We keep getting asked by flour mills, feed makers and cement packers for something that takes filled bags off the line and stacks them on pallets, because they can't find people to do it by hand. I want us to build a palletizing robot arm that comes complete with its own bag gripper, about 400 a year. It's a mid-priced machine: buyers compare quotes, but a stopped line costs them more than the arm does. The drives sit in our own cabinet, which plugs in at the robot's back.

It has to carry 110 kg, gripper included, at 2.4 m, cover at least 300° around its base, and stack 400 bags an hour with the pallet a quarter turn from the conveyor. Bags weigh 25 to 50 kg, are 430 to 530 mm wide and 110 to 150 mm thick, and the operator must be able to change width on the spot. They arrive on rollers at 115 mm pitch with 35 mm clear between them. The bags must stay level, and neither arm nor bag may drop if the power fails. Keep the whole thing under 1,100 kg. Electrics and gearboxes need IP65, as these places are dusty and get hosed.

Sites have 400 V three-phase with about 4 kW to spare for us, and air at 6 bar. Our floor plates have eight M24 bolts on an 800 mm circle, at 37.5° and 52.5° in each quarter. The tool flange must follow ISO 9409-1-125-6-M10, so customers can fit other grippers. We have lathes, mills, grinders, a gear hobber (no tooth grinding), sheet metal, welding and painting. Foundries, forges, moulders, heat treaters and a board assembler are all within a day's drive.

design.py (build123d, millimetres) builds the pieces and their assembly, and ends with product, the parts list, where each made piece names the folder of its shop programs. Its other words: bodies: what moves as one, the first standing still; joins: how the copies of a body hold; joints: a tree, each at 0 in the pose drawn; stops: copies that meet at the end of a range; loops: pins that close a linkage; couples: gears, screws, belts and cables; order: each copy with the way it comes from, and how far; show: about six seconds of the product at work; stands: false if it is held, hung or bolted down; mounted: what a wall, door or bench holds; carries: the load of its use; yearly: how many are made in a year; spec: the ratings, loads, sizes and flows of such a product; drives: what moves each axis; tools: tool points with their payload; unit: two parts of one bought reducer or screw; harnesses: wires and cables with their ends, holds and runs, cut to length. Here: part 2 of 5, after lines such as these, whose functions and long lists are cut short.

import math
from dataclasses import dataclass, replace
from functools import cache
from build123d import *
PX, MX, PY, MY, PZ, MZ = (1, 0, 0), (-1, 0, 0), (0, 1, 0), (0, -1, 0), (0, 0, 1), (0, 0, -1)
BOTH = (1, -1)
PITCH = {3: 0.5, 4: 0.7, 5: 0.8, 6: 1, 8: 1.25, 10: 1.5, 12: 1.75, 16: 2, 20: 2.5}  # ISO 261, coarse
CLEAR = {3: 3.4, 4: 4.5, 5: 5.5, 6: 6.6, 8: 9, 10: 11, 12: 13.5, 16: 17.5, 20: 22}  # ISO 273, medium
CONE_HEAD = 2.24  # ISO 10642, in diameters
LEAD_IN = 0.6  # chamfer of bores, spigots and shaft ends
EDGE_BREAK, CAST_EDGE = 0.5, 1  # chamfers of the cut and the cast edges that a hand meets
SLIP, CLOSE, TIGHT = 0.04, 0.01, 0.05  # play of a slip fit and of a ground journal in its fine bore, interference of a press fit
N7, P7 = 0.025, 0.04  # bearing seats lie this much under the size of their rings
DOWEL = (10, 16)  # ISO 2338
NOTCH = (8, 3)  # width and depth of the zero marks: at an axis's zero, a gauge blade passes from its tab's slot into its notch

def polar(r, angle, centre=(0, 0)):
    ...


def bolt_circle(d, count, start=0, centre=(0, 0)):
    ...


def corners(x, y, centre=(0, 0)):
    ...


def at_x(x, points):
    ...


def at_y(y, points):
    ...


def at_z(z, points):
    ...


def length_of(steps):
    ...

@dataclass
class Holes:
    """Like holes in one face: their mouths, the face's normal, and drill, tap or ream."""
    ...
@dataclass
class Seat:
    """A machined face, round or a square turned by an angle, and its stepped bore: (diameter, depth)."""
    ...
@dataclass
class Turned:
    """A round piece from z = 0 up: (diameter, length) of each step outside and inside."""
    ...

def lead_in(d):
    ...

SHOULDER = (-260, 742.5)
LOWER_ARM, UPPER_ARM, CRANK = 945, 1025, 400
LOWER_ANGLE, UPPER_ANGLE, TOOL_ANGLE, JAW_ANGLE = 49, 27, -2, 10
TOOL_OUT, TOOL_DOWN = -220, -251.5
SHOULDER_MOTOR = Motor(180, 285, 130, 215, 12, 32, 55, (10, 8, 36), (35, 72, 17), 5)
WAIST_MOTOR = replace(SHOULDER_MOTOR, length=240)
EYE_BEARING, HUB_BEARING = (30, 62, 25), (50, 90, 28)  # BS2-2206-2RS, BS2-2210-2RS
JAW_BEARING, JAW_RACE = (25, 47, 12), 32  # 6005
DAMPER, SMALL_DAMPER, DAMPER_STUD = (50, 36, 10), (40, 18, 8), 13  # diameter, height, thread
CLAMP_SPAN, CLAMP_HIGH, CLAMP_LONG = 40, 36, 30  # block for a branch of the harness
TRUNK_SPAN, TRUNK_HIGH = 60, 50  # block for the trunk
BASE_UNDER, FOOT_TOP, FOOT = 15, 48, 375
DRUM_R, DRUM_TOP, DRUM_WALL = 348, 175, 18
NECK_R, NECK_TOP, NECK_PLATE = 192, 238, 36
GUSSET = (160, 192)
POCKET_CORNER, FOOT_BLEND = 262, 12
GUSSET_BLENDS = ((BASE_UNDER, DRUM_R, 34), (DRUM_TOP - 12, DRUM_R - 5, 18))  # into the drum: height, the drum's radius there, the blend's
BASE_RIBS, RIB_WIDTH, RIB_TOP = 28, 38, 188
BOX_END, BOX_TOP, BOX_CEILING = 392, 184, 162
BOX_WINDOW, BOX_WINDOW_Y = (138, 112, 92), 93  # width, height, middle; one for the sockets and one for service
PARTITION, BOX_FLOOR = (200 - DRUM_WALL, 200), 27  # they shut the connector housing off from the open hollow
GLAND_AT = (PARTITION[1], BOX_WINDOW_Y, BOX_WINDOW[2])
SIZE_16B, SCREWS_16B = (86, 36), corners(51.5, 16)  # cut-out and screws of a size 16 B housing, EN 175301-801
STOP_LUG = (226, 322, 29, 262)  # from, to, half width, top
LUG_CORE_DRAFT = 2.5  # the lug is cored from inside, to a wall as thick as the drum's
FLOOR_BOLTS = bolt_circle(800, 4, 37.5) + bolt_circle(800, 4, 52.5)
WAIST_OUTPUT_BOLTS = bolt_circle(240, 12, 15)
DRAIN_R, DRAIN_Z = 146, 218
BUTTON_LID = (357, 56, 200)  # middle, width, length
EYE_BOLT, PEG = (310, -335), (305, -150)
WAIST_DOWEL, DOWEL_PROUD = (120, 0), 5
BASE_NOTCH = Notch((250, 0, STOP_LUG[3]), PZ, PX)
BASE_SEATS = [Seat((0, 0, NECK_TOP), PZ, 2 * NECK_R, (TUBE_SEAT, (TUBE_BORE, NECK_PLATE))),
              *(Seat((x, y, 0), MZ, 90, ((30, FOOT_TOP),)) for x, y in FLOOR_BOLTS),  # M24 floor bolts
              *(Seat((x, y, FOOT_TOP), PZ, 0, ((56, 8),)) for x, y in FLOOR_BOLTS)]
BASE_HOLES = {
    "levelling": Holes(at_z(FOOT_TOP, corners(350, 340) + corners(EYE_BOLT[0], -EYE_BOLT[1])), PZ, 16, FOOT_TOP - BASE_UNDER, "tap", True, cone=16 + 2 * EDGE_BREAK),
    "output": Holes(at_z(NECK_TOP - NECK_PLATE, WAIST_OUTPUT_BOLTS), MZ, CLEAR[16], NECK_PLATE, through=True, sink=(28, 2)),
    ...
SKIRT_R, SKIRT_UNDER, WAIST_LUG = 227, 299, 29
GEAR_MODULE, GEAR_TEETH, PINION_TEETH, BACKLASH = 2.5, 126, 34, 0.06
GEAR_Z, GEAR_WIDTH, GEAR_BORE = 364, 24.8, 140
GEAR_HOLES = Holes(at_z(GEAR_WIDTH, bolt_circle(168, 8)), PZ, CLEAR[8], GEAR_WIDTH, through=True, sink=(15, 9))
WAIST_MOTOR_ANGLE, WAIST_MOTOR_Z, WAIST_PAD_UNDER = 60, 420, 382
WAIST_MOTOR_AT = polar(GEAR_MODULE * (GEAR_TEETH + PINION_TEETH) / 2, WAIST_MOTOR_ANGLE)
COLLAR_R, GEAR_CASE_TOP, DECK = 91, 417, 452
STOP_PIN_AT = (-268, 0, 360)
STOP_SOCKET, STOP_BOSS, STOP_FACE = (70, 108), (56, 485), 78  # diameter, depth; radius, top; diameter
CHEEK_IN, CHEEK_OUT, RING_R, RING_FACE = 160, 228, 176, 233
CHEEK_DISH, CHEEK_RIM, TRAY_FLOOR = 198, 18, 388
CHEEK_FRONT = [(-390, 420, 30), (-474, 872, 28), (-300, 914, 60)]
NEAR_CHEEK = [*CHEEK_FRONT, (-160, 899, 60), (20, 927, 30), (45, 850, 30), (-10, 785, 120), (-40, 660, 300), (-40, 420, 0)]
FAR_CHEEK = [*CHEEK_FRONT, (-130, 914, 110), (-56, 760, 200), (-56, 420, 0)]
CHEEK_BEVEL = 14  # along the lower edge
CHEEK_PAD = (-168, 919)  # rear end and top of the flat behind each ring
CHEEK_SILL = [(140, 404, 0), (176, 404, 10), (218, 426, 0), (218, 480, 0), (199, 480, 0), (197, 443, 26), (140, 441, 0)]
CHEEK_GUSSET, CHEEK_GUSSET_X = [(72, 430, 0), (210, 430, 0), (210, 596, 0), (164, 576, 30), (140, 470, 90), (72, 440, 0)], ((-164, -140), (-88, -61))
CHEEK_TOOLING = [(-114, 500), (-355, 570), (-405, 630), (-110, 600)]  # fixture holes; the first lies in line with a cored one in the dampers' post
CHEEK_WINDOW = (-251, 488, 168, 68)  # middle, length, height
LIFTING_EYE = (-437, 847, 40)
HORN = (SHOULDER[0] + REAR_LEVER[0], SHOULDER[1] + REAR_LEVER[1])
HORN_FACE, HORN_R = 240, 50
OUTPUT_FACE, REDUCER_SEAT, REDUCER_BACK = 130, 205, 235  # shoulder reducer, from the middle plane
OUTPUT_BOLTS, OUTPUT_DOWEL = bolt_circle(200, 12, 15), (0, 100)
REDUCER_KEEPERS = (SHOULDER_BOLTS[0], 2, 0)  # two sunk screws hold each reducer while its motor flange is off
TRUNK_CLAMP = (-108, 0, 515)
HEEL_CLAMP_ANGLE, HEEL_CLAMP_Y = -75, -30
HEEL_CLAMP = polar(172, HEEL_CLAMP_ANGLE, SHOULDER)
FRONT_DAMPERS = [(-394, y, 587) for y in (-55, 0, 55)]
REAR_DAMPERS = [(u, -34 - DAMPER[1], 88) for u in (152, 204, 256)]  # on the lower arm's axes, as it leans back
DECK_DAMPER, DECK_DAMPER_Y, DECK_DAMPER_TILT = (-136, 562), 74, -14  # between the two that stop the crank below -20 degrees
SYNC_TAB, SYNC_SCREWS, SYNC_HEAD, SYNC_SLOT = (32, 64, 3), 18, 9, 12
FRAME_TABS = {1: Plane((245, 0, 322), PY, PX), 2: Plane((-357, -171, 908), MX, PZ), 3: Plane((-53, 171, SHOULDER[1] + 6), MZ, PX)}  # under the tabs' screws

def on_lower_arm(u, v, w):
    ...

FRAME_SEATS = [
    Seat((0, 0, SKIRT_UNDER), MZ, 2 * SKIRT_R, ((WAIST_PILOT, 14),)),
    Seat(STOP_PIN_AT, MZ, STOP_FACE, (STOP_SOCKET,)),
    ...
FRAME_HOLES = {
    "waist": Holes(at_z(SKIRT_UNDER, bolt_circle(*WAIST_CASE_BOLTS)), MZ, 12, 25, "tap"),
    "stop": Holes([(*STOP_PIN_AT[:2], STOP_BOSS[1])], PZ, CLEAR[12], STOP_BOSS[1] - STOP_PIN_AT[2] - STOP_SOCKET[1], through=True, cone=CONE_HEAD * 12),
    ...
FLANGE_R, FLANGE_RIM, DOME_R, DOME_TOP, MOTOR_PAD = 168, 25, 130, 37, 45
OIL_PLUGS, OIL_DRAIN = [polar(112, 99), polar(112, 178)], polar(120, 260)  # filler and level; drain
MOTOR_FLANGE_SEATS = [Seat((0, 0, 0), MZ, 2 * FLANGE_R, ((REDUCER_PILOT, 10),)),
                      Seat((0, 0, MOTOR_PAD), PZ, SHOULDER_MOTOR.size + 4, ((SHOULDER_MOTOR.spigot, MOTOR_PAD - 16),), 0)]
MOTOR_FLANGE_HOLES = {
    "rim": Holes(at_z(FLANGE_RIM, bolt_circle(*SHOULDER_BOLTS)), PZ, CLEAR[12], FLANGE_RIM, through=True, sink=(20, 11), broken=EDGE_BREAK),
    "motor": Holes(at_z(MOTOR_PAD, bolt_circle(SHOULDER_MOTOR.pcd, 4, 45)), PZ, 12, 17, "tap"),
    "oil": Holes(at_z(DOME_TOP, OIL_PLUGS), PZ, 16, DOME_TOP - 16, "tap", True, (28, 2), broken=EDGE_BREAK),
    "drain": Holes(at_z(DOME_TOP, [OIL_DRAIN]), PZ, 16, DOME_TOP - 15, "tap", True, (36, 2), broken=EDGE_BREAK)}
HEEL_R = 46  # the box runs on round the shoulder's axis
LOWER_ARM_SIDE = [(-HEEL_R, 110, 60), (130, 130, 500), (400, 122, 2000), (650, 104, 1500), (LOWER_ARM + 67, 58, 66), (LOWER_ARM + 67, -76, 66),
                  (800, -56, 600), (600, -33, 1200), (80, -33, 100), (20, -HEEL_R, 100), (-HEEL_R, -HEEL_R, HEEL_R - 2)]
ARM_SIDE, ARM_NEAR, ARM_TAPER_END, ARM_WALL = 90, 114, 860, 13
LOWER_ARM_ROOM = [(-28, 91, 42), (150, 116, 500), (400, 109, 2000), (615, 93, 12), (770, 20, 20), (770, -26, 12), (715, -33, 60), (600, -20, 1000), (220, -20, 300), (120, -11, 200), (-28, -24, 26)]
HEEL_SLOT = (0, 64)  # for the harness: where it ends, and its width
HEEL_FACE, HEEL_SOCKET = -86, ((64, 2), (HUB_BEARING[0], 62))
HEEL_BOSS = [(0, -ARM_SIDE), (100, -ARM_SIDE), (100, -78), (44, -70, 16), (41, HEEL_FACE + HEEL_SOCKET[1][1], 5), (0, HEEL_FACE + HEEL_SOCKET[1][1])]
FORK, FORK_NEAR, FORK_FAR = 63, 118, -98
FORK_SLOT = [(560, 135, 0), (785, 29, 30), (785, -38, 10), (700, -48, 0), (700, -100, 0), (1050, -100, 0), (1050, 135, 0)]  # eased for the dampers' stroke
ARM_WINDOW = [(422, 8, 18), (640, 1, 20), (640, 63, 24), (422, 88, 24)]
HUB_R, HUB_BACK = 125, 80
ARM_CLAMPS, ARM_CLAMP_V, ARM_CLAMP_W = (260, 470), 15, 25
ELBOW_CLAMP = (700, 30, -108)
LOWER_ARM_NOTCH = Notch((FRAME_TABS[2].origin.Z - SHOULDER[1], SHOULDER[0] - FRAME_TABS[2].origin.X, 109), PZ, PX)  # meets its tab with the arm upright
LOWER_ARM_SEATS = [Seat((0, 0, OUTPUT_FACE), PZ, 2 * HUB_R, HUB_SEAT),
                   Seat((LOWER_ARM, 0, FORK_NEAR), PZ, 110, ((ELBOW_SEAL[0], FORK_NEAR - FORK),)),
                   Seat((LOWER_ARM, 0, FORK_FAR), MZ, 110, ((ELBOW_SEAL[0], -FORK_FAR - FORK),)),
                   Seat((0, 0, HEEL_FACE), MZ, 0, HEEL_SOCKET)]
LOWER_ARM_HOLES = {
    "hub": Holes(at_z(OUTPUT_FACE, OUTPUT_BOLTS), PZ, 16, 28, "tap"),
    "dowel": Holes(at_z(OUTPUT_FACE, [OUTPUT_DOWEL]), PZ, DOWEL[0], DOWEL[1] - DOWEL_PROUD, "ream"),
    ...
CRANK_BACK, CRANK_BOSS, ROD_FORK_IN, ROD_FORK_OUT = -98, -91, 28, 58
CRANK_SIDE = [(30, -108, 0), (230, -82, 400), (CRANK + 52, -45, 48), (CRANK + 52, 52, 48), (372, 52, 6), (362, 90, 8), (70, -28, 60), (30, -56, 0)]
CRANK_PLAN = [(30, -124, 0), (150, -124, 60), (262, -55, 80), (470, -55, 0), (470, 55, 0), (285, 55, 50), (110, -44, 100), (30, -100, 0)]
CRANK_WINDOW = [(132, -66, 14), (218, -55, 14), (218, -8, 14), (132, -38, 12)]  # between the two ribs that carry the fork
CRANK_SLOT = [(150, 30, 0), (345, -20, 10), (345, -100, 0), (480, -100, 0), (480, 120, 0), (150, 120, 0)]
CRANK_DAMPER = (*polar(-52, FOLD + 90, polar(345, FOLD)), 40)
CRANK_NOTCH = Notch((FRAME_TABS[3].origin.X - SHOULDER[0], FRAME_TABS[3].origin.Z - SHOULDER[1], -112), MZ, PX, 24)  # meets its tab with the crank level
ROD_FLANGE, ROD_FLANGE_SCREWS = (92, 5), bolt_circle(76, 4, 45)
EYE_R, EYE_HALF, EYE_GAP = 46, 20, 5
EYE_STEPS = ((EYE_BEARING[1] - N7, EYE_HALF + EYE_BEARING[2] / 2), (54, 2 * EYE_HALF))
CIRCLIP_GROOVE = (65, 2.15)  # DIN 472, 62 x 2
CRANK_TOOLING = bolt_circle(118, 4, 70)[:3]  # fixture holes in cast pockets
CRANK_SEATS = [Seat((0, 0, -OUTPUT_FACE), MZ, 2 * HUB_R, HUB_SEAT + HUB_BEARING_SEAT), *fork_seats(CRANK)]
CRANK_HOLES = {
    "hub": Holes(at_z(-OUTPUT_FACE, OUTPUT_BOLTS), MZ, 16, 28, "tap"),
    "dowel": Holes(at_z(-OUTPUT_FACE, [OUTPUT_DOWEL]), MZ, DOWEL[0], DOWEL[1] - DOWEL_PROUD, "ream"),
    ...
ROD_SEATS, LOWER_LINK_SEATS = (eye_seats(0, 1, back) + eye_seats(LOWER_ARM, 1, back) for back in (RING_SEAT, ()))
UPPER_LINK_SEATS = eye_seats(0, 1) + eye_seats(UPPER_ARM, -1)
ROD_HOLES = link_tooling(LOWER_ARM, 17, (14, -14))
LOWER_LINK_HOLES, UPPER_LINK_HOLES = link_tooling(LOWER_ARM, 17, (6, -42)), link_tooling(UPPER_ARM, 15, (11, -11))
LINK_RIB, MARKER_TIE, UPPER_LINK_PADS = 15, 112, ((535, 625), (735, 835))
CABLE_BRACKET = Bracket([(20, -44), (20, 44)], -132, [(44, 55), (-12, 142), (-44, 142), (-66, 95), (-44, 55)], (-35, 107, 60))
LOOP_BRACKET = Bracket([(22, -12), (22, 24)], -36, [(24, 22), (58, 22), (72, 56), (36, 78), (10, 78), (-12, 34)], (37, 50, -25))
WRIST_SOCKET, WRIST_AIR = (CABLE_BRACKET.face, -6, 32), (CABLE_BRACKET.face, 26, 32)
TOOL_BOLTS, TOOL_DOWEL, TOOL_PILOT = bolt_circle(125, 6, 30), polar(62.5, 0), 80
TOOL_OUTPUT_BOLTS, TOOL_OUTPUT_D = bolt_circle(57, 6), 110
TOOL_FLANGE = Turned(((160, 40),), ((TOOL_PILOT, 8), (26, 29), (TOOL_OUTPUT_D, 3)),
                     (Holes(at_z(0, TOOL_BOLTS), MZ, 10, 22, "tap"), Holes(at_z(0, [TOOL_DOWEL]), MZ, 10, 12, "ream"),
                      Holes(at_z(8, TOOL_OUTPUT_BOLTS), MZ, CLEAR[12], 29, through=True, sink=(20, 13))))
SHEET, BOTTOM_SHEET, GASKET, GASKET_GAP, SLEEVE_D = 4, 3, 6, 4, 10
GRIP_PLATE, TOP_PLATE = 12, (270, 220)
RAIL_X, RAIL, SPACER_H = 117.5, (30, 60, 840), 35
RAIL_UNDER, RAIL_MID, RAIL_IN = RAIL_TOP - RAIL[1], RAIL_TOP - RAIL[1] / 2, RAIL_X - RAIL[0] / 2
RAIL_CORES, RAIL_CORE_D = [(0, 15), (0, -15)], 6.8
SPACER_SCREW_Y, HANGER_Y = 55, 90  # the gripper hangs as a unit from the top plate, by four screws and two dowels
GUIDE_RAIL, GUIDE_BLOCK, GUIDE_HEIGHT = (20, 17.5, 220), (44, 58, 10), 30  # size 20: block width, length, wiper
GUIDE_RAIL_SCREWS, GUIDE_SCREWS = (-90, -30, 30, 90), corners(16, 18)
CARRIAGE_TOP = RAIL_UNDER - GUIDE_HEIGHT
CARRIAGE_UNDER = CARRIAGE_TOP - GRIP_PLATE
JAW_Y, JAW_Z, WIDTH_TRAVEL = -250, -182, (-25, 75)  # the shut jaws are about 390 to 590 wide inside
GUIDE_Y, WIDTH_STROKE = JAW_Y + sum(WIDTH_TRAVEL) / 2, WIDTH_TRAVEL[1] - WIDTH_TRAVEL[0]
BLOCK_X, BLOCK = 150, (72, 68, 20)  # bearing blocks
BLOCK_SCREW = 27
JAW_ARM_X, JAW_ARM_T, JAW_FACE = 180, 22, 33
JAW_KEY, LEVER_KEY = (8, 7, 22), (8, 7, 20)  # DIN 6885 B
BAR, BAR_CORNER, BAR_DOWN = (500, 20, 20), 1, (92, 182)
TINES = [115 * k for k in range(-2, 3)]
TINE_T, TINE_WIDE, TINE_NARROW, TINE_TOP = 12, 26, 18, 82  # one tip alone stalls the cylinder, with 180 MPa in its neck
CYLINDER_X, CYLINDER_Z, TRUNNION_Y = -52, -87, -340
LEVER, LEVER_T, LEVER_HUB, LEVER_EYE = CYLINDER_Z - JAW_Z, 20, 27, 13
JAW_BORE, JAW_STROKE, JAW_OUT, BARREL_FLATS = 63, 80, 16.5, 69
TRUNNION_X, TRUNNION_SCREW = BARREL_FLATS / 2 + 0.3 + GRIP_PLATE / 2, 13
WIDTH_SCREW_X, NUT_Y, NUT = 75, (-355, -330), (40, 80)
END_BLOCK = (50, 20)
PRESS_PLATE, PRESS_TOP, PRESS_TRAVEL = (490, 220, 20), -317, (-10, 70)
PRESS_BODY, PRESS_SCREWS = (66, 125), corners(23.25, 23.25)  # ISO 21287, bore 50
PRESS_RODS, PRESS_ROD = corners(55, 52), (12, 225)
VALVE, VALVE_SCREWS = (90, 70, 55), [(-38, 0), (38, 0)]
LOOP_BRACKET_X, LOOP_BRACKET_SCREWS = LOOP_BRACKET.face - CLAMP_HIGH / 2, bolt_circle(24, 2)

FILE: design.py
TOP_PLATE_SEATS = [Seat((0, 0, GRIP_PLATE), PZ, 0, ((TOOL_PILOT, 4),))]
TOP_PLATE_HOLES = {
    "flange": Holes(at_z(0, TOOL_BOLTS), MZ, CLEAR[10], GRIP_PLATE, through=True),
    "dowel": Holes(at_z(GRIP_PLATE, [TOOL_DOWEL]), PZ, 10, 6.5, "ream"),
    "rails": Holes(at_z(GRIP_PLATE, corners(RAIL_X, HANGER_Y)), PZ, CLEAR[8], GRIP_PLATE, through=True),
    "spacers": Holes([(s * RAIL_X, 0, GRIP_PLATE) for s in BOTH], PZ, DOWEL[0], GRIP_PLATE, "ream", True),
    "clamp": Holes([(LOOP_BRACKET_X + x, TOP_PLATE[1] / 2, GRIP_PLATE / 2) for x, _ in LOOP_BRACKET_SCREWS], PY, 6, 14, "tap")}
CENTRING_RING = Turned(((TOOL_PILOT - SLIP, 11.5),), ((60, 11.5),))
SPACER_HOLES = {"rails": Holes([(0, s * SPACER_SCREW_Y, SPACER_H) for s in BOTH], PZ, CLEAR[8], SPACER_H, through=True, sink=(15, 13)),
                "plate": Holes([(0, s * HANGER_Y, SPACER_H) for s in BOTH], PZ, 8, 20, "tap"),
                "dowel": Holes([(0, 0, SPACER_H)], PZ, DOWEL[0], DOWEL[1] - DOWEL_PROUD, "ream")}
# Each opening hose is clipped under its carriage and passes over the shaft, out of the jaw's sweep
HOSE_D, HOSE_CLIP_AT, HOSE_EYE = 8, (-10, JAW_Y - 22), (0, 0, 6.5)
HOSE_CLIP = (12, 1.6, 13)  # width, thickness, from hose to screw
NUT_SCREWS = [(WIDTH_SCREW_X + s * 11, sum(NUT_Y) / 2) for s in BOTH]
CARRIAGE_HOLES = {
    "guides": Holes(at_z(0, [(s * RAIL_X + x, JAW_Y + y) for s in BOTH for x, y in GUIDE_SCREWS]), MZ, CLEAR[5], GRIP_PLATE, through=True, sink=(10, 5.2)),
    "blocks": Holes(at_z(GRIP_PLATE, corners(BLOCK_X, BLOCK_SCREW, (0, JAW_Y))), PZ, CLEAR[8], GRIP_PLATE, through=True),
    "brackets": Holes(at_z(0, corners(TRUNNION_X, TRUNNION_SCREW, (CYLINDER_X, TRUNNION_Y))), MZ, CLEAR[6], GRIP_PLATE, through=True),
    "nut": Holes(at_z(0, NUT_SCREWS), MZ, CLEAR[6], GRIP_PLATE, through=True),
    "clip": Holes([(HOSE_CLIP_AT[0] + HOSE_CLIP[2], HOSE_CLIP_AT[1], 0)], MZ, 5, GRIP_PLATE, "tap", True)}
BLOCK_SEATS = [Seat((0, 0, BLOCK[2]), PZ, 0, ((JAW_BEARING[1] - N7, JAW_BEARING[2]), (41, BLOCK[2])))]
BLOCK_HOLES = {"foot": Holes([(s * BLOCK_SCREW, CARRIAGE_UNDER - JAW_Z, BLOCK[2] / 2) for s in BOTH], PY, 8, 16, "tap")}
SHAFT_HALF = JAW_ARM_X + JAW_ARM_T / 2 - 0.5
SHAFT_KEYS = (-JAW_ARM_X, CYLINDER_X, JAW_ARM_X)
KEYSEAT = JAW_KEY[2] + JAW_KEY[0] + 2
SHAFT_HOLES = {s: Holes([(s * SHAFT_HALF, 0, 0)], (s, 0, 0), 8, 19, "tap") for s in BOTH}
# The end screws clamp arms, spacers, inner rings, tubes and lever in one row, so the balls stay unloaded
TUBE_D, TUBE_WALL, TUBE_LONG = 28, 1.2, {s: BLOCK_X + BLOCK[2] / 2 - JAW_BEARING[2] - s * CYLINDER_X - LEVER_T / 2 for s in BOTH}
SPACER_LONG = JAW_ARM_X - JAW_ARM_T / 2 - BLOCK_X - BLOCK[2] / 2
SHAFT_SPACER = Turned(((JAW_RACE, SPACER_LONG),), ((JAW_BEARING[0] + 0.2, SPACER_LONG),))
JAW_ARM_SIDE = [(31, -31, 30), (31, JAW_FACE, 31), (-195, JAW_FACE, 3), (-195, 7, 8), (-80, 5, 60), (-25, -31, 25)]
JAW_ARM_HOLES = {"shaft": Holes([(0, 0, JAW_ARM_T)], PZ, JAW_BEARING[0], JAW_ARM_T, "ream", True, cone=lead_in(JAW_BEARING[0])),
                 "bars": Holes([(-down, JAW_FACE, JAW_ARM_T / 2) for down in BAR_DOWN], PY, 8, 17, "tap")}
LEVER_PIN = polar(LEVER, JAW_ANGLE)
LEVER_BUSH = (12, 14)  # ISO 3547 in an H7 hole; the clevis pin runs dry in its lining
LEVER_HOLES = {"shaft": Holes([(0, 0, LEVER_T)], PZ, JAW_BEARING[0], LEVER_T, "ream", True, cone=lead_in(JAW_BEARING[0])),
               "pin": Holes(at_z(LEVER_T, [LEVER_PIN]), PZ, LEVER_BUSH[1], LEVER_T, "ream", True, cone=lead_in(LEVER_BUSH[1])),
               "set screw": Holes([(-LEVER_HUB, 0, LEVER_T / 2)], MX, 6, LEVER_HUB - JAW_BEARING[0] / 2 + 1, "tap", True)}
ARM_SCREWS = Holes([(s * JAW_ARM_X, 0, BAR[2]) for s in BOTH], PZ, CLEAR[8], BAR[2], through=True)
UPPER_BAR_HOLES = {"arms": ARM_SCREWS, "tines": Holes([(x, 0, BAR[2]) for x in TINES], PZ, CLEAR[8], BAR[2], through=True)}
LOWER_BAR_HOLES = {"arms": ARM_SCREWS, "tines": Holes([(x, 0, 0) for x in TINES], MZ, 6, BAR[2], "tap", True)}
TINE_HOLES = {"upper": Holes([(BAR_DOWN[0] - TINE_TOP, 0, 0)], MZ, 8, TINE_T, "tap", True),
              "lower": Holes([(BAR_DOWN[1] - TINE_TOP, 0, TINE_T)], PZ, CLEAR[6], TINE_T, through=True, cone=CONE_HEAD * 6)}
TRUNNION_HOLES = {"bush": Holes([(0, 0, GRIP_PLATE)], PZ, 16, GRIP_PLATE, "ream", True, cone=lead_in(16)),
                  "foot": Holes([(s * TRUNNION_SCREW, CARRIAGE_TOP - CYLINDER_Z, GRIP_PLATE / 2) for s in BOTH], MY, 6, 16, "tap")}
CLEVIS_PIN = Turned(((16, 3), (12 - SLIP, 2 * LEVER_T + 0.5), (9, 1.15), (12 - SLIP, 3)))  # groove for DIN 6799
NUT_T = NUT_Y[1] - NUT_Y[0]
NUT_HOLES = {"screw": Holes([(0, 0, NUT_T)], PZ, 16, NUT_T, "tap", True),
             "foot": Holes([(x - WIDTH_SCREW_X, CARRIAGE_TOP - RAIL_MID, NUT_T / 2) for x, _ in NUT_SCREWS], MY, 6, 16, "tap")}
END_BLOCK_HOLES = {"screw": Holes([(0, 0, END_BLOCK[1])], PZ, 12, END_BLOCK[1], "ream", True),
                   "rail": Holes([(-END_BLOCK[0] / 2, y, END_BLOCK[1] / 2) for _, y in RAIL_CORES], MX, CLEAR[6], END_BLOCK[0] / 2 + RAIL_IN - WIDTH_SCREW_X, through=True)}
WIDTH_SCREW = Turned(((12 - SLIP, 38), (24, 20), (13, 6), (16, NUT_T + WIDTH_STROKE - 6)),
                     holes=(Holes([(0, 0, 58 + NUT_T + WIDTH_STROKE)], PZ, 6, 14, "tap"),), pitch=PITCH[16])
SCREW_FLAT = (5, 4, 14)  # from the axis; from, to
KNOB = Turned(((32, 17.3),), ((12, 17.3),), (Holes([(16, 0, 9)], PX, 6, 11, "tap", True),))
BRIDGE_HOLES = {
    "rails": Holes(at_z(0, corners(RAIL_X, 50)), MZ, CLEAR[8], GRIP_PLATE, through=True),
    "cylinder": Holes(at_z(GRIP_PLATE, PRESS_SCREWS), PZ, CLEAR[8], GRIP_PLATE, through=True, cone=CONE_HEAD * 8),
    "bushes": Holes(at_z(GRIP_PLATE, PRESS_RODS), PZ, 20, GRIP_PLATE, "ream", True),
    "valve": Holes(at_z(GRIP_PLATE, VALVE_SCREWS), PZ, 5, GRIP_PLATE, "tap", True)}
PRESS_BUSH = Turned(((19.9, 3.4), (19, 1.3), (19.9, GRIP_PLATE + 0.3), (24, 33)), ((PRESS_ROD[0] + 0.2, GRIP_PLATE + 38),))  # groove for DIN 471
PRESS_ROD_HOLES = {"end": Holes([(0, 0, 0)], MZ, 6, 18, "tap")}
PRESS_HOLES = {"rods": Holes(at_z(0, PRESS_RODS), MZ, CLEAR[6], PRESS_PLATE[2], through=True, cone=CONE_HEAD * 6),
               "piston": Holes([(0, 0, 0)], MZ, CLEAR[10], PRESS_PLATE[2], through=True, cone=CONE_HEAD * 10)}


def clamp_screws(b):
    y, z, lean = b.clamp
    return Holes(at_x(b.face + SHEET, bolt_circle(CLAMP_SPAN, 2, lean, (y, z))), PX, CLEAR[6], SHEET, "cut", True)


BRACKET_HOLES = {"foot": Holes(at_z(SHEET, bolt_circle(CLAMP_SPAN, 2, 90)), PZ, CLEAR[6], SHEET, "cut", True), "clamp": clamp_screws(CABLE_BRACKET),
                 "sockets": Holes([WRIST_SOCKET, WRIST_AIR], MX, 20.5, SHEET, "cut", True)}
LOOP_BRACKET_HOLES = {"foot": Holes(at_z(SHEET, LOOP_BRACKET_SCREWS), PZ, CLEAR[6], SHEET, "cut", True), "clamp": clamp_screws(LOOP_BRACKET)}
SYNC_TAB_HOLES = {"screws": Holes(at_z(SYNC_TAB[2], bolt_circle(SYNC_SCREWS, 2)), PZ, CLEAR[4], SYNC_TAB[2], "cut", True)}

# ---- Mounting holes and ports of the bought units
WAIST_OUTPUT_THREADS = Holes(at_z(NECK_TOP, WAIST_OUTPUT_BOLTS), MZ, 16, 29, "tap")
WAIST_INPUT_THREADS = Holes([(x, y, GEAR_Z) for x, y, _ in GEAR_HOLES.at], PZ, 8, 12, "tap", True)
SHOULDER_OUTPUT_HOLES = Holes(at_z(REDUCER_BACK + 8, OUTPUT_BOLTS), PZ, CLEAR[16], REDUCER_BACK + 8 - OUTPUT_FACE, sink=(26, 17))
SHOULDER_CASE_HOLES = Holes(at_z(REDUCER_BACK, bolt_circle(*REDUCER_KEEPERS)), PZ, CLEAR[8], REDUCER_BACK - REDUCER_SEAT, sink=(14, 9))
TOOL_OUTPUT_THREADS = Holes(at_z(TOOL_DOWN + length_of(TOOL_FLANGE.inner[:2]), TOOL_OUTPUT_BOLTS), MZ, 12, 22, "tap")
GUIDE_RAIL_HOLES = Holes([(0, y, GUIDE_RAIL[1]) for y in GUIDE_RAIL_SCREWS], PZ, 6, GUIDE_RAIL[1], sink=(9.5, 8.5))
GUIDE_THREADS = Holes(at_z(GUIDE_HEIGHT, GUIDE_SCREWS), PZ, 5, 6, "tap")
BARREL_BACK, FITTING, ELBOW_HIGH = -146, 20, 20
JAW_PORTS = [Holes([(0, s * BARREL_FLATS / 2, z)], (0, s, 0), 10, 7, "tap", True) for s, z in ((1, BARREL_BACK + 14), (-1, -4))]
PRESS_THREADS = Holes(at_z(0, PRESS_SCREWS), MZ, 8, 15, "tap")
PRESS_PORTS = [Holes([(s * PRESS_BODY[0] / 2, 0, z)], (s, 0, 0), 10, 6.5, "tap", True) for s, z in ((1, 15), (-1, 108))]
PRESS_ROD_END = Holes([(0, 0, RAIL_UNDER - GRIP_PLATE - PRESS_TOP)], PZ, 10, 18, "tap")
VALVE_HOLES = Holes(at_z(VALVE[2], VALVE_SCREWS), PZ, CLEAR[5], VALVE[2], sink=(10, 15))
VALVE_PORTS = [Holes([(-s * x, s * VALVE[1] / 2, z) for x, z in ports], (0, s, 0), 10, 7, "tap", True)
               for s, ports in ((-1, [(-5, 14), (-24, 38), (20, 14)]), (1, [(-5, 14), (-24, 38), (20, 14), (-2, 38)]))]

# ---- Sockets of the measuring board and their nets
BOARD_SOCKETS = {**{f"J{axis}": (-38, 65 - 26 * axis) for axis in range(1, 5)}, "J5": (0, -45), "J6": (0, 40), "J7": (24, -59)}
CONTROL_NETS = ["+24V", "GND", "TXP", "TXN", "RXP", "RXN", "BRK0V", "BRAKE", "RELEASE", "PTC0", "PTC4", "GND"]
BUTTON_NETS = ["RELEASE"] * 4 + [f"FREE{axis}" for axis in range(1, 5)]


def motor_nets(axis):
    """A pair of the cable lies across the socket's two rows; the screens' drain wires part the resolver from thermistor and brake."""
    pairs = ((f"COS{axis}P", f"COS{axis}N"), (f"SIN{axis}P", f"SIN{axis}N"), ("GND", "EXC"), ("SCREEN", "SCREEN"), (f"PTC{axis - 1}", f"PTC{axis}"), ("BRK0V", f"BRK{axis}"))
    return [net for row in zip(*pairs) for net in row]


# ======================================================================== Features
def outline(points, plane=Plane.XY):
    """A sketch through corners (x, y) or (x, y, radius)."""
    with BuildSketch(plane) as sketch:
        with BuildLine():
            path = []
            for k, p in enumerate(points):
                before, here, after = (Vector(q[:2]) for q in (points[k - 1], p, points[(k + 1) % len(points)]))
                if len(p) < 3 or not p[2]:
                    path.append((here, here))
                    continue
                a, b = (before - here).normalized(), (after - here).normalized()
                half = math.acos(a.dot(b)) / 2
                reach = p[2] / math.tan(half)
                ThreePointArc(here + a * reach, here + (a + b).normalized() * (p[2] / math.sin(half) - p[2]), here + b * reach)
                path.append((here + a * reach, here + b * reach))
            for (_, start), (end, _) in zip(path, path[1:] + path[:1]):
                if (end - start).length > 1e-6:
                    Line(start, end)
        make_face()
    return sketch.sketch


def slab(points, z0, z1, edge=0, plane=Plane.XY):
    """An outline from z0 to z1, with the edges of both faces rounded."""
    with BuildPart() as part:
        extrude(outline(points, plane.offset(z0)), z1 - z0, dir=plane.z_dir)
        if edge:
            fillet([e for f in part.faces().filter_by(plane) for e in f.edges()], edge)
    return part.part


def bevelled(points, z0, z1, width=CAST_EDGE, plane=Plane.XY):
    """An outline from z0 to z1, with the edges of both faces chamfered."""
    with BuildPart() as part:
        add(slab(points, z0, z1, plane=plane))
        chamfer([e for f in part.faces().filter_by(plane) for e in f.edges()], width)
    return part.part


def drafted(points, half, edge, mid=0):
    """An outline drawn to both sides of a parting plane, with 3 degrees of draft."""
    with BuildPart() as part:
        extrude(outline(points, Plane.XY.offset(mid)), half, dir=PZ)
        draft([f for f in part.faces() if abs(f.normal_at().Z) < 0.5], Plane.XY.offset(mid), 3)
        fillet(part.faces().sort_by(Axis.Z)[-1].edges(), edge)
        mirror(about=Plane.XY.offset(mid))
    return part.part


def facing(at, out=PZ, x=None):
    return Plane(origin=at, x_dir=x, z_dir=out).location


def round_body(points, at=(0, 0, 0), out=PZ):
    """A profile (r, z) revolved about an axis."""
    with BuildPart() as part:
        revolve(outline(points, Plane.XZ), Axis.Z)
    return part.part.moved(facing(at, out))


def boss(centre, r, z0, z1, mid, edge=3):
    """A cast boss along z, widest at the parting plane."""
    slope = math.tan(math.radians(1.5))
    return round_body([(0, z0), (r - (mid - z0) * slope, z0, edge), (r, mid), (r - (z1 - mid) * slope, z1, edge), (0, z1)], (*centre[:2], 0))


def block(x, y, z, edge=0):
    """A box between pairs of coordinates, with its edges rounded."""
    with BuildPart() as part:
        with Locations((sum(x) / 2, sum(y) / 2, sum(z) / 2)):
            Box(abs(x[1] - x[0]), abs(y[1] - y[0]), abs(z[1] - z[0]))
        if edge:
            fillet(part.edges(), edge)
    return part.part


def rod(d, z0, z1, at=(0, 0, 0), out=PZ):
    return Solid.make_cylinder(d / 2, z1 - z0, Plane(origin=Vector(at) + Vector(out) * z0, z_dir=out))


def hexagon(across, z0, z1):
    return slab(bolt_circle(across / math.cos(math.pi / 6), 6), z0, z1)


def cut(*tools):
    add(list(tools), mode=Mode.SUBTRACT)


def tap_drill(d):
    return round(d - PITCH[d] + 0.01, 1)


def drill(*sets):
    """Cuts sets of holes. The drill of a blind thread runs three pitches further."""
    for h in sets:
        r = h.d / 2
        mouth = [(h.sink[0] / 2, 0.5), (h.sink[0] / 2, -h.sink[1]), (r, -h.sink[1])] if h.sink else [(h.cone / 2, 0), (r, r - h.cone / 2)] if h.cone else [(r, 0)]
        if h.broken:
            mouth[:1] = [(h.sink[0] / 2 + h.broken, 0), (h.sink[0] / 2, -h.broken)]
        floor = [(r, -h.depth)]
        if h.kind == "tap" and not h.through:
            floor += [(tap_drill(h.d) / 2, -h.depth), (tap_drill(h.d) / 2, -h.depth - 3 * PITCH[h.d])]
        tool = round_body([(0, mouth[0][1]), *mouth, *floor, (0, floor[-1][1])])
        cut(*(tool.moved(facing(p, h.out)) for p in h.at))


def bore(*seats):
    """Cuts stepped bores, each with its lead-in."""
    for seat in (s for s in seats if s.steps):
        r = seat.steps[0][0] / 2
        points, above = [(0, 0), (r + LEAD_IN, 0)], LEAD_IN
        for d, depth in seat.steps:
            points += [(d / 2, -above), (d / 2, -depth)]
            above = depth
        cut(round_body([*points, (0, -above)], seat.at, seat.out))


def notch(n):
    """Cuts a zero mark."""
    with BuildPart() as cutter:
        with BuildSketch(Plane(n.at, n.along, n.out).offset(-NOTCH[1])):
            SlotOverall(n.length, NOTCH[0])
        extrude(amount=2 * NOTCH[1])
    cut(cutter.part)


def contour(steps, side=1, open_end=True):
    """The (r, z) line of turned steps, outside (1) or inside (-1), with a chamfer on each free corner."""
    points, z = [], 0
    for k, (d, length) in enumerate(steps):
        rise = [side * (d - steps[n][0]) / 2 if 0 <= n < len(steps) else 9 * (n < 0 or open_end) for n in (k - 1, k + 1)]
        first, last = (LEAD_IN if step > LEAD_IN else 0 for step in rise)
        r, back = d / 2, d / 2 - side * LEAD_IN
        points += [(back, z), (r, z + first)] if first else [(r, z)]
        z += length
        points += [(r, z - last), (back, z)] if last else [(r, z)]
    return points


def turned(t):
    """Revolves a turned piece and drills it."""
    length, deep = length_of(t.outer), length_of(t.inner)
    inside = contour(t.inner, -1, deep >= length - 1e-6)[::-1]
    with BuildPart() as part:
        revolve(outline(contour(t.outer) + ([] if deep >= length - 1e-6 else [(0, length), (0, deep)]) + inside, Plane.XZ), Axis.Z)
        drill(*t.holes)
    return part.part


def gear_outline(teeth):
    """Involute teeth of 20 degrees, the first on +x."""
    pitch_r = GEAR_MODULE * teeth / 2
    base_r, tip_r, root_r = pitch_r * math.cos(math.radians(20)), pitch_r + GEAR_MODULE, pitch_r - 1.25 * GEAR_MODULE

    def half_angle(r):
        roll = math.acos(min(base_r / r, 1))
        return math.degrees((math.pi * GEAR_MODULE / 2 - BACKLASH) / (2 * pitch_r) + math.tan(math.radians(20)) - math.radians(20) - math.tan(roll) + roll)

    with BuildSketch() as sketch:
        with BuildLine():
            edges = []
            for k in range(teeth):
                middle = 360 * k / teeth
                up, down = ([polar(r, middle + s * half_angle(r)) for r in (root_r, pitch_r, tip_r)] for s in (-1, 1))
                edges += [Edge.make_three_point_arc(*up), Edge.make_three_point_arc(up[2], polar(tip_r, middle), down[2]), Edge.make_three_point_arc(*down[::-1]),
                          Edge.make_line(down[0], polar(root_r, middle + 360 / teeth - half_angle(root_r)))]
            add(edges)
        make_face()
    return sketch.sketch


# ======================================================================== Castings
def foot_pocket(grow):
    """The room over one foot, between its gussets."""
    side, corner = GUSSET[1] - grow, POCKET_CORNER - grow * 0.4
    return slab([(side, 480), (side, corner, 16), (corner, side, 16), (480, side), (480, 480)], FOOT_TOP - 3 * grow, 300, 8)


def gusset_blends():
    """The fillets from one gusset into the drum and into its foot."""
    with BuildPart() as part:
        for z, drum, r in GUSSET_BLENDS:
            centre = Vector(GUSSET[0] - r + 0.5, math.sqrt((drum + r - 0.5) ** 2 - (GUSSET[0] - r + 0.5) ** 2))
            on_gusset, on_drum = centre + Vector(r, 0), centre - centre.normalized() * r
            with BuildSketch(Plane.XY.offset(z)):
                with BuildLine():
                    RadiusArc(on_gusset, on_drum, r)
                    Polyline(on_drum, (GUSSET[0] + 12, POCKET_CORNER + 20), on_gusset + Vector(10, 0), on_gusset)
                make_face()
        loft()
        x, z, reach = GUSSET[1] - 0.8, FOOT_TOP - 0.8, FOOT_BLEND + 2
        add(slab([(x - 4, z - 4), (x + reach, z - 4), (x + reach, z), (x, z, FOOT_BLEND), (x, z + reach), (x - 4, z + reach)], 14 - FOOT, 10 - POCKET_CORNER, plane=Plane.XZ))
    return part.part


@cache
def base_room():
    """The hollow under the base, and the connector housing behind its partition."""
    inner, ceiling = DRUM_R - DRUM_WALL - 3, DRUM_TOP - DRUM_WALL
    wide, high, middle = BOX_WINDOW
    with BuildPart() as part:
        add(round_body([(0, 0), (inner, 0), (inner - 5, ceiling, 20), (NECK_R - 34, ceiling + 6, 16), (NECK_R - 40, NECK_TOP - NECK_PLATE, 8), (0, NECK_TOP - NECK_PLATE)]))
        with PolarLocations(0, 4):
            cut(foot_pocket(DRUM_WALL + 2))
        add(block((200, BOX_END - DRUM_WALL - 2), (-GUSSET[0] - 4, GUSSET[0] + 4), (-20, BOX_CEILING), 10))
        cut(slab([(PARTITION[0], -30), (BOX_END, -30), (BOX_END, BOX_FLOOR), (PARTITION[1], BOX_FLOOR, 6), (PARTITION[1], DRUM_TOP), (PARTITION[0], DRUM_TOP)], -FOOT, FOOT, plane=Plane.XZ))
        add(slab(centred(*SIZE_16B, 6, GLAND_AT[1:]), PARTITION[0] - 5, PARTITION[1] + 5, plane=Plane.YZ))
        add([slab(centred(wide, high, 10, (s * BOX_WINDOW_Y, middle)), 300, BOX_END + 40, plane=Plane.YZ) for s in BOTH])
        add(block((BUTTON_LID[0] - 15, BUTTON_LID[0] + 14), (-72, 72), (100, BOX_TOP + 30), 8))
        half, top = STOP_LUG[2] - DRUM_WALL, STOP_LUG[3] - DRUM_WALL
        lug_core = [(-half, ceiling), (half, ceiling), (half - LUG_CORE_DRAFT, top, 7), (LUG_CORE_DRAFT - half, top, 7)]
        add(slab(lug_core, STOP_LUG[0] + DRUM_WALL, STOP_LUG[1] - DRUM_WALL, 4, Plane.YZ))
    return part.part


@cache
def base_casting():
    with BuildPart() as quarter:
        add(slab([(100, 100), (FOOT - 1, GUSSET[0] + 8), (FOOT - 1, FOOT - 1, 20), (GUSSET[0] + 8, FOOT - 1)], BASE_UNDER, FOOT_TOP, 4))
        gusset = [(200, BASE_UNDER), (FOOT, BASE_UNDER, 11), (FOOT - 2, FOOT_TOP + 6, 40), (DRUM_R - 6, DRUM_TOP + 1, 24), (200, DRUM_TOP + 1)]
        add(slab(gusset, *GUSSET, 10, Plane.YZ))
        add(slab(gusset, -GUSSET[1], -GUSSET[0], 10, Plane.XZ))
        blends = gusset_blends()
        add([blends, blends.mirror(Plane((0, 0, 0), z_dir=(1, -1, 0)))])
    with BuildPart() as part:
        add(round_body([(0, BASE_UNDER), (DRUM_R - CAST_EDGE, BASE_UNDER), (DRUM_R, BASE_UNDER + CAST_EDGE), (DRUM_R - 5, DRUM_TOP - 2, 14), (NECK_R + 3, DRUM_TOP + 5, 18), (NECK_R, NECK_TOP, 3), (0, NECK_TOP)]))
        with PolarLocations(0, BASE_RIBS, 180 / BASE_RIBS):  # radial ribs on the shoulder
            add(bevelled([(-RIB_WIDTH / 2 - 2, DRUM_TOP - 12), (RIB_WIDTH / 2 + 2, DRUM_TOP - 12), (RIB_WIDTH / 2, RIB_TOP, 2), (-RIB_WIDTH / 2, RIB_TOP, 2)], NECK_R + 22, DRUM_R - 20, plane=Plane.YZ))
        with PolarLocations(0, 4):
            cut(foot_pocket(0.5))
            add(quarter.part)
        with BuildPart() as housing:
            add(block((270, BOX_END), (-GUSSET[1] - 1, GUSSET[1] + 1), (BASE_UNDER, BOX_TOP)))
            fillet([e for e in housing.edges() if e.center().Z > BASE_UNDER + 1], 6)
        cut(block((BUTTON_LID[0] - BUTTON_LID[1] / 2 - 3, BOX_END), (-110, 110), (BOX_TOP, RIB_TOP + 5)))
        add(block(STOP_LUG[:2], (-STOP_LUG[2], STOP_LUG[2]), (DRUM_TOP - 10, STOP_LUG[3]), 5))  # stop of axis 1
        cut(*(rod(16, RIB_TOP + 12, 300, (x, y, 0)) for x, y in corners(22, STOP_LUG[2] + 4, (sum(STOP_LUG[:2]) / 2, 0))))
        add(boss(PEG, 11, DRUM_TOP, BOX_TOP + 30, BOX_TOP, 5))  # peg beside the stop
        add(rod(34, NECK_R - 10, NECK_R + 8, (0, 0, DRAIN_Z), MX))
        add([round_body([(0, 0), (45 - CAST_EDGE, 0), (45, CAST_EDGE), (48, BASE_UNDER + 1), (0, BASE_UNDER + 1)], (x, y, 0)) for x, y in FLOOR_BOLTS])
        cut(base_room())
    return part.part


def machined(casting, seats, holes, mark=None):
    with BuildPart() as part:
        add(casting)
        bore(*seats)
        drill(*holes.values())
        if mark:
            notch(mark)
        for seat in (s for s in seats if s.steps == EYE_STEPS):
            edge = EYE_BEARING[2] - EYE_STEPS[0][1]
            cut(rod(CIRCLIP_GROOVE[0], edge, edge + CIRCLIP_GROOVE[1], seat.at, seat.out))
    return part.part


def make_base():
    return machined(base_casting(), BASE_SEATS, BASE_HOLES, BASE_NOTCH)


def cheek_plate(points, side):
    """A cheek is dished from the inside, within a rim round its edge and its window."""
    wx, wz, window_length, window_height = CHEEK_WINDOW
    with BuildPart() as part:
        add(slab(points, *sorted((side * CHEEK_IN, side * CHEEK_OUT)), 7, Plane.XZ))
        y, z = -side * (CHEEK_OUT + 1), CHEEK_FRONT[0][1] - 1
        cut(slab([(y, z), (y + side * (CHEEK_BEVEL + 2), z), (y, z + CHEEK_BEVEL + 2)], -420, -75, plane=Plane.YZ))
        with BuildSketch(Plane.XZ.offset(side * CHEEK_DISH)) as dish:
            add(outline(points))
            offset(amount=-CHEEK_RIM)
            with Locations((wx, wz - 20)):
                RectangleRounded(window_length + 2 * CHEEK_RIM, window_height + 2 * CHEEK_RIM + 40, 50, mode=Mode.SUBTRACT)
            with Locations(SHOULDER):
                Circle(RING_R - 4, mode=Mode.SUBTRACT)
        extrude(dish.sketch, CHEEK_DISH - CHEEK_IN, dir=(0, side, 0), mode=Mode.SUBTRACT)
    return part.part

@cache
def frame_casting():
    wx, wz, window_length, window_height = CHEEK_WINDOW
    pad = WAIST_MOTOR.size + 4
    with BuildPart() as part:
        # Skirt, gear case and collar
        add(round_body([(0, SKIRT_UNDER), (SKIRT_R - 2, SKIRT_UNDER), (SKIRT_R, SKIRT_UNDER + 2), (SKIRT_R, 351, 6), (215, 365, 6), (178, 366, 6), (177, GEAR_CASE_TOP - 1, 6), (COLLAR_R, GEAR_CASE_TOP, 5), (COLLAR_R, DECK + 3, 3), (0, DECK + 3)]))
        add(boss(WAIST_MOTOR_AT, 68, 328, 400, 380, 10))
        add(bevelled([(*p, 18) for p in bolt_circle(pad * math.sqrt(2), 4, WAIST_MOTOR_ANGLE + 45, WAIST_MOTOR_AT)], WAIST_PAD_UNDER, WAIST_MOTOR_Z))
        add([boss(polar(170, -36), 15, 355, GEAR_CASE_TOP + 4, 366), boss(polar(205, -20), 11, 350, 375, 360), boss(polar(215, -90), 9, 350, 368, 358, 2)])
        # Deck, nose and front wall
        add(slab([(-388, 421, 18), (-392, DECK - 10, 2), (-57, DECK - 10, 4), (-57, 400), (-150, 400), (-150, 421)], -CHEEK_IN - 10, CHEEK_IN + 10, plane=Plane.XZ))
        add(slab([(-386, 432), (-380, 400, 20), (-352, STOP_PIN_AT[2] + 3, 20), (-130, STOP_PIN_AT[2] + 3), (-130, 432)], -105, 105, 8, Plane.XZ))
        add([slab([(-184, s * 95), (-184, s * 104.5), (-142, s * 104.5, 60), (-112, s * 135), (-112, s * 95)], 364, 416) for s in BOTH])  # the nose blends into the gear case
        add([block((-350, -215), (s * 90, s * 150), (398, 430), 7) for s in BOTH])  # pads for fork-lift pockets, left undrilled
        add(round_body([(0, 0), (STOP_FACE / 2 - CAST_EDGE, 0), (STOP_FACE / 2, CAST_EDGE), (STOP_FACE / 2, 10), (0, 10)], STOP_PIN_AT))
        add(slab([(-388, 440), (-421, FRONT_DAMPERS[0][2], 2), (-366, FRONT_DAMPERS[0][2], 2), (-384, 530, 40), (-366, 440)], -CHEEK_DISH - 2, CHEEK_DISH + 2, plane=Plane.XZ))
        add(block((-70, -14), (-CHEEK_OUT + 2, -120), (412, 440), 4))
        # Cheeks, with the horn for the lower link
        for side, cheek in ((1, NEAR_CHEEK), (-1, FAR_CHEEK)):
            add(cheek_plate(cheek, side))
            add(round_body([(0, CHEEK_IN), (RING_R - 3, CHEEK_IN), (RING_R, CHEEK_IN + 3), (RING_R, RING_FACE, 4), (0, RING_FACE)], (SHOULDER[0], 0, SHOULDER[1]), (0, -side, 0)))
            sill, gusset = ([(-side * y, z, r) for y, z, r in points] for points in (CHEEK_SILL, CHEEK_GUSSET))
            add([slab(sill, CHEEK_GUSSET_X[0][0] + 2, CHEEK_GUSSET_X[1][1] + 2, plane=Plane.YZ), *(slab(gusset, *span, 4, Plane.YZ) for span in CHEEK_GUSSET_X)])
        add(round_body([(0, CHEEK_DISH), (HORN_R - CAST_EDGE, CHEEK_DISH), (HORN_R, CHEEK_DISH + CAST_EDGE), (HORN_R, CHEEK_OUT + 2, 6), (HORN_R - 5, HORN_FACE), (0, HORN_FACE)], (HORN[0], 0, HORN[1]), MY))
        end, top = CHEEK_PAD
        for side in BOTH:
            add(slab([(SHOULDER[0], 870), (end, 870), (end + 10, 895), (end, top), (SHOULDER[0], top)], *sorted((side * (CHEEK_IN + 2), side * (CHEEK_OUT - 2))), 3, Plane.XZ))
        add(block((-425, -406), (-RING_FACE, -CHEEK_DISH), (611, 619), 2))
        # Pads for the zero tabs of axes 1 to 3
        for plane, deep in zip(FRAME_TABS.values(), (24, 20, 20)):
            add(bevelled(rectangle((-SYNC_TAB[0] / 2, SYNC_TAB[0] / 2), (-SYNC_HEAD, 2 * SYNC_HEAD), 3), -deep, 0, plane=plane))
        # Lugs for the rear dampers, the crank's dampers and the harness
        (low, v, w), _, (high, _, _), r = *REAR_DAMPERS, DAMPER[0] / 2
        lug = [on_lower_arm(u, v - back, 0)[::2] for u, back in ((low - r, 0), (high + r, 0), (high + r, 16), (high - 6, 42), (low - r, 42))]
        add(bevelled([(*p, 4) for p in lug], w - r, CHEEK_DISH + 2, plane=Plane.XZ))
        rear, front = bolt_circle(2 * DAMPER[0] + 4, 2, DECK_DAMPER_TILT, DECK_DAMPER)
        add(slab([(front[0], front[1] - 26, 4), (rear[0], rear[1] - 26, 4), (*rear, 2), (*front, 2)], -DECK_DAMPER_Y - r, r - DECK_DAMPER_Y, plane=Plane.XZ))
        add(slab([(front[0] + 6, DECK - 20), (rear[0] - 6, DECK - 20), (rear[0] - 6, rear[1] - 10), (front[0] + 6, front[1] - 10)], -DECK_DAMPER_Y - 11, 11 - DECK_DAMPER_Y, 4, Plane.XZ))
        cut(rod(20, -12, 12, at_y(DECK_DAMPER_Y, CHEEK_TOOLING)[0], PY))
        arm = [polar(a, HEEL_CLAMP_ANGLE, polar(b, HEEL_CLAMP_ANGLE + 90, HEEL_CLAMP)) for a, b in ((-14, -30), (14, -30), (14, 30), (-14, 30))]
        add(slab([(*p, 5) for p in arm], CLAMP_HIGH / 2 - HEEL_CLAMP_Y, CHEEK_DISH + 2, plane=Plane.XZ))
        add(block((TRUNK_CLAMP[0] - 16, TRUNK_CLAMP[0] + 10), (-42, 42), (DECK - 20, TRUNK_CLAMP[2] - TRUNK_HIGH / 2), 3))
        # Windows, lifting eyes and the oil room
        with BuildSketch(Plane.XZ) as openings:
            with Locations((wx, wz)):
                SlotOverall(window_length, window_height)
            with Locations(LIFTING_EYE[:2]):
                Circle(LIFTING_EYE[2] / 2)
        extrude(amount=HORN_FACE, both=True, mode=Mode.SUBTRACT)
        rims = extrude(Pos(0, CAST_EDGE - CHEEK_OUT) * openings.sketch, 2 * CAST_EDGE, taper=-45, mode=Mode.PRIVATE)
        cut(rims, rims.mirror(Plane.XZ))
        cut(round_body([(0, 290), (172, 290), (172, 339, 12), (165, 347, 12), (165, 392, 4), (66, 392), (64, 394), (64, 470), (0, 470)]))
        cut(round_body([(0, 344), (53, 344, 6), (53, 430), (0, 430)], (*WAIST_MOTOR_AT, 0)))
        cut(block((-350, -196), (-84, 84), (TRAY_FLOOR, DECK + 20), 12))
        # The stop pin's socket, on a rib across the tray
        add(boss(STOP_PIN_AT, STOP_BOSS[0], TRAY_FLOOR - 10, STOP_BOSS[1], TRAY_FLOOR, 5))
        add(block((STOP_PIN_AT[0] - 14, STOP_PIN_AT[0] + 14), (-96, 96), (TRAY_FLOOR - 10, DECK - 12), 5))
    return part.part


def make_frame():
    return machined(frame_casting(), FRAME_SEATS, FRAME_HOLES)


@cache
def motor_flange_casting():
    with BuildPart() as part:
        add(round_body([(0, 16), (DOME_R - 2, 16, 3), (DOME_R + 8, 0), (FLANGE_R, 0), (FLANGE_R - 1, FLANGE_RIM, 3), (DOME_R + 3, FLANGE_RIM, 3), (DOME_R, DOME_TOP, 3), (0, DOME_TOP)]))
        with BuildSketch(Plane.XY.offset(MOTOR_PAD)):
            RectangleRounded(SHOULDER_MOTOR.size + 4, SHOULDER_MOTOR.size + 4, 20)
        extrude(amount=DOME_TOP - MOTOR_PAD - 1, taper=-5)
        chamfer([e for k in (0, -1) for e in part.faces().sort_by(Axis.Z)[k].outer_wire().edges()], CAST_EDGE)
        add(boss(OIL_DRAIN, 21, FLANGE_RIM - 5, DOME_TOP, FLANGE_RIM, 2))
    return part.part


def make_motor_flange():
    return machined(motor_flange_casting(), MOTOR_FLANGE_SEATS, MOTOR_FLANGE_HOLES)


def hub_disc(back, dish, out):
    """The flange that is bolted to a shoulder reducer's output."""
    return round_body([(0, back), (HUB_R, back, 6), (HUB_R, OUTPUT_FACE - 6, 4), (HUB_R - 5, OUTPUT_FACE), (64, OUTPUT_FACE), (60, OUTPUT_FACE - dish, 4), (0, OUTPUT_FACE - dish)], out=out)


@cache
def lower_arm_casting():
    with BuildPart() as beam:
        extrude(outline(LOWER_ARM_SIDE, Plane.XY.offset(-ARM_SIDE)), ARM_SIDE + OUTPUT_FACE, dir=PZ)
        split(bisect_by=Plane((0, 0, ARM_NEAR), z_dir=(ARM_NEAR - ARM_SIDE, 0, ARM_TAPER_END)), keep=Keep.BOTTOM)
        fillet([e for f in beam.faces() if abs(f.normal_at().Z) > 0.9 for e in f.edges()], 8)
        cut(slab(FORK_SLOT, -FORK, FORK, 6), slab(ARM_WINDOW, -150, 150), rod(130, HUB_BACK + 10, 150))
        cut(round_body([(0, HEEL_FACE), (62, HEEL_FACE, 40), (100, -ARM_SIDE - 1), (0, -ARM_SIDE - 1)]))
    with BuildPart() as part:
        add(beam.part)
        add(hub_disc(HUB_BACK, 18, PZ))
        cut(slab(LOWER_ARM_ROOM, ARM_WALL - ARM_SIDE, HUB_BACK, 8) - round_body(HEEL_BOSS))
        end, wide = HEEL_SLOT
        cut(slab(rectangle((-2 * HEEL_R, end), (ARM_CLAMP_W - wide / 2, ARM_CLAMP_W + wide / 2), wide / 2 - 4), -150, 150, plane=Plane.XZ))
        add(round_body([(0, 70), (65, 70), (65, 88, 2), (55, 94, 10), (55, FORK_NEAR, 2), (0, FORK_NEAR)], (LOWER_ARM, 0, 0)))
        add(boss((LOWER_ARM, 0), 54, FORK_FAR, -70, -80))
        for u in ARM_CLAMPS:  # posts for the harness clamps
            add(block((u - 15, u + 15), (-30, ARM_CLAMP_V), (ARM_CLAMP_W - 30, ARM_CLAMP_W + 30), 3))
            add(block((u - 36, u + 36), (-37, -28), (ARM_CLAMP_W - 34, ARM_CLAMP_W + 34), 3))
        add(block((116, 132), (122, 146), (84, 106), 4))  # nose on the front edge
        u, v, w = ELBOW_CLAMP
        add(block((u - 16, u + 16), (v - 30, v + 30), (w, 5 - ARM_SIDE), 3))
    return part.part


def make_lower_arm():
    return machined(lower_arm_casting(), LOWER_ARM_SEATS, LOWER_ARM_HOLES, LOWER_ARM_NOTCH)


def fork_boss():
    return boss((CRANK, 0), ROD_FLANGE[0] / 2 + 2, -ROD_FORK_OUT, ROD_FORK_OUT, 0, 1)


@cache
def crank_casting():
    with BuildPart() as part:
        extrude(outline(CRANK_SIDE), OUTPUT_FACE, both=True)
        extrude(outline(CRANK_PLAN, Plane.XZ), OUTPUT_FACE, both=True, mode=Mode.INTERSECT)
        fillet([e for e in part.faces().sort_by(Axis.Z)[-1].edges() if e.center().X > 330], 4)
        add(fork_boss())
        cut(slab(CRANK_SLOT, -ROD_FORK_IN, ROD_FORK_IN, 4))
        cut(slab([(262, -100), (262, -22, 8), (318, -36, 8), (318, -100)], -ROD_FORK_IN, ROD_FORK_IN, 6))  # cored pocket
        cut(slab(CRANK_WINDOW, -OUTPUT_FACE, OUTPUT_FACE), slab([CRANK_SLOT[0], (267, 0, 10), (267, 120), (150, 120)], ROD_FORK_IN - 8, ROD_FORK_OUT))
        add(hub_disc(-CRANK_BACK, 14, MZ))
        add(rod(SMALL_DAMPER[0], -10, 0, CRANK_DAMPER, CRANK_HOLES["damper"].out))
        u, v, w = CRANK_NOTCH.at
        add(block((u - 16, u + 16), (v - 12, v + 12), (w, -70), 3))
        add(round_body([(0, 2 - OUTPUT_FACE), (68, 2 - OUTPUT_FACE), (68, CRANK_BACK - 1), (52, CRANK_BOSS, 4), (0, CRANK_BOSS)]))
        cut(*(rod(16, -OUTPUT_FACE, 14 - OUTPUT_FACE, (*p, 0)) for p in CRANK_TOOLING))
    return part.part


def make_crank():
    return machined(crank_casting(), CRANK_SEATS, CRANK_HOLES, CRANK_NOTCH)


def eyes(length):
    return [boss((x, 0), EYE_R, -EYE_HALF, EYE_HALF, 0) for x in (0, length)]


def both_ends(half, length):
    """The corners of one half of a link's edge, and their mirror images."""
    return half + [(length - x, *rest) for x, *rest in half[::-1]]


def straight_link(length, width, neck, half):
    edge = both_ends([(20, 34, 0), (neck, width / 2, 200)], length)
    with BuildPart() as part:
        add(drafted(edge + [(x, -y, r) for x, y, r in edge[::-1]], half, 6))
        add(eyes(length))
    return part.part


@cache
def drive_rod_casting():
    return straight_link(LOWER_ARM, 52, 90, 17)


def make_drive_rod():
    return machined(drive_rod_casting(), ROD_SEATS, ROD_HOLES)


@cache
def upper_link_casting():
    with BuildPart() as part:
        add(straight_link(UPPER_ARM, 38, 90, 15))
        for x in (46, UPPER_ARM - 46):  # pads beside the eyes
            add(drafted([(x - 11, 0, 5), (x + 11, 0, 5), (x + 11, 39, 5), (x - 11, 39, 5)], 17, 3))
        for start, end in UPPER_LINK_PADS:
            add(drafted([(start, 0, 4), (end, 0, 4), (end, 23, 4), (start, 23, 4)], 8, 2))
    return part.part


def make_upper_link():
    return machined(upper_link_casting(), UPPER_LINK_SEATS, UPPER_LINK_HOLES)
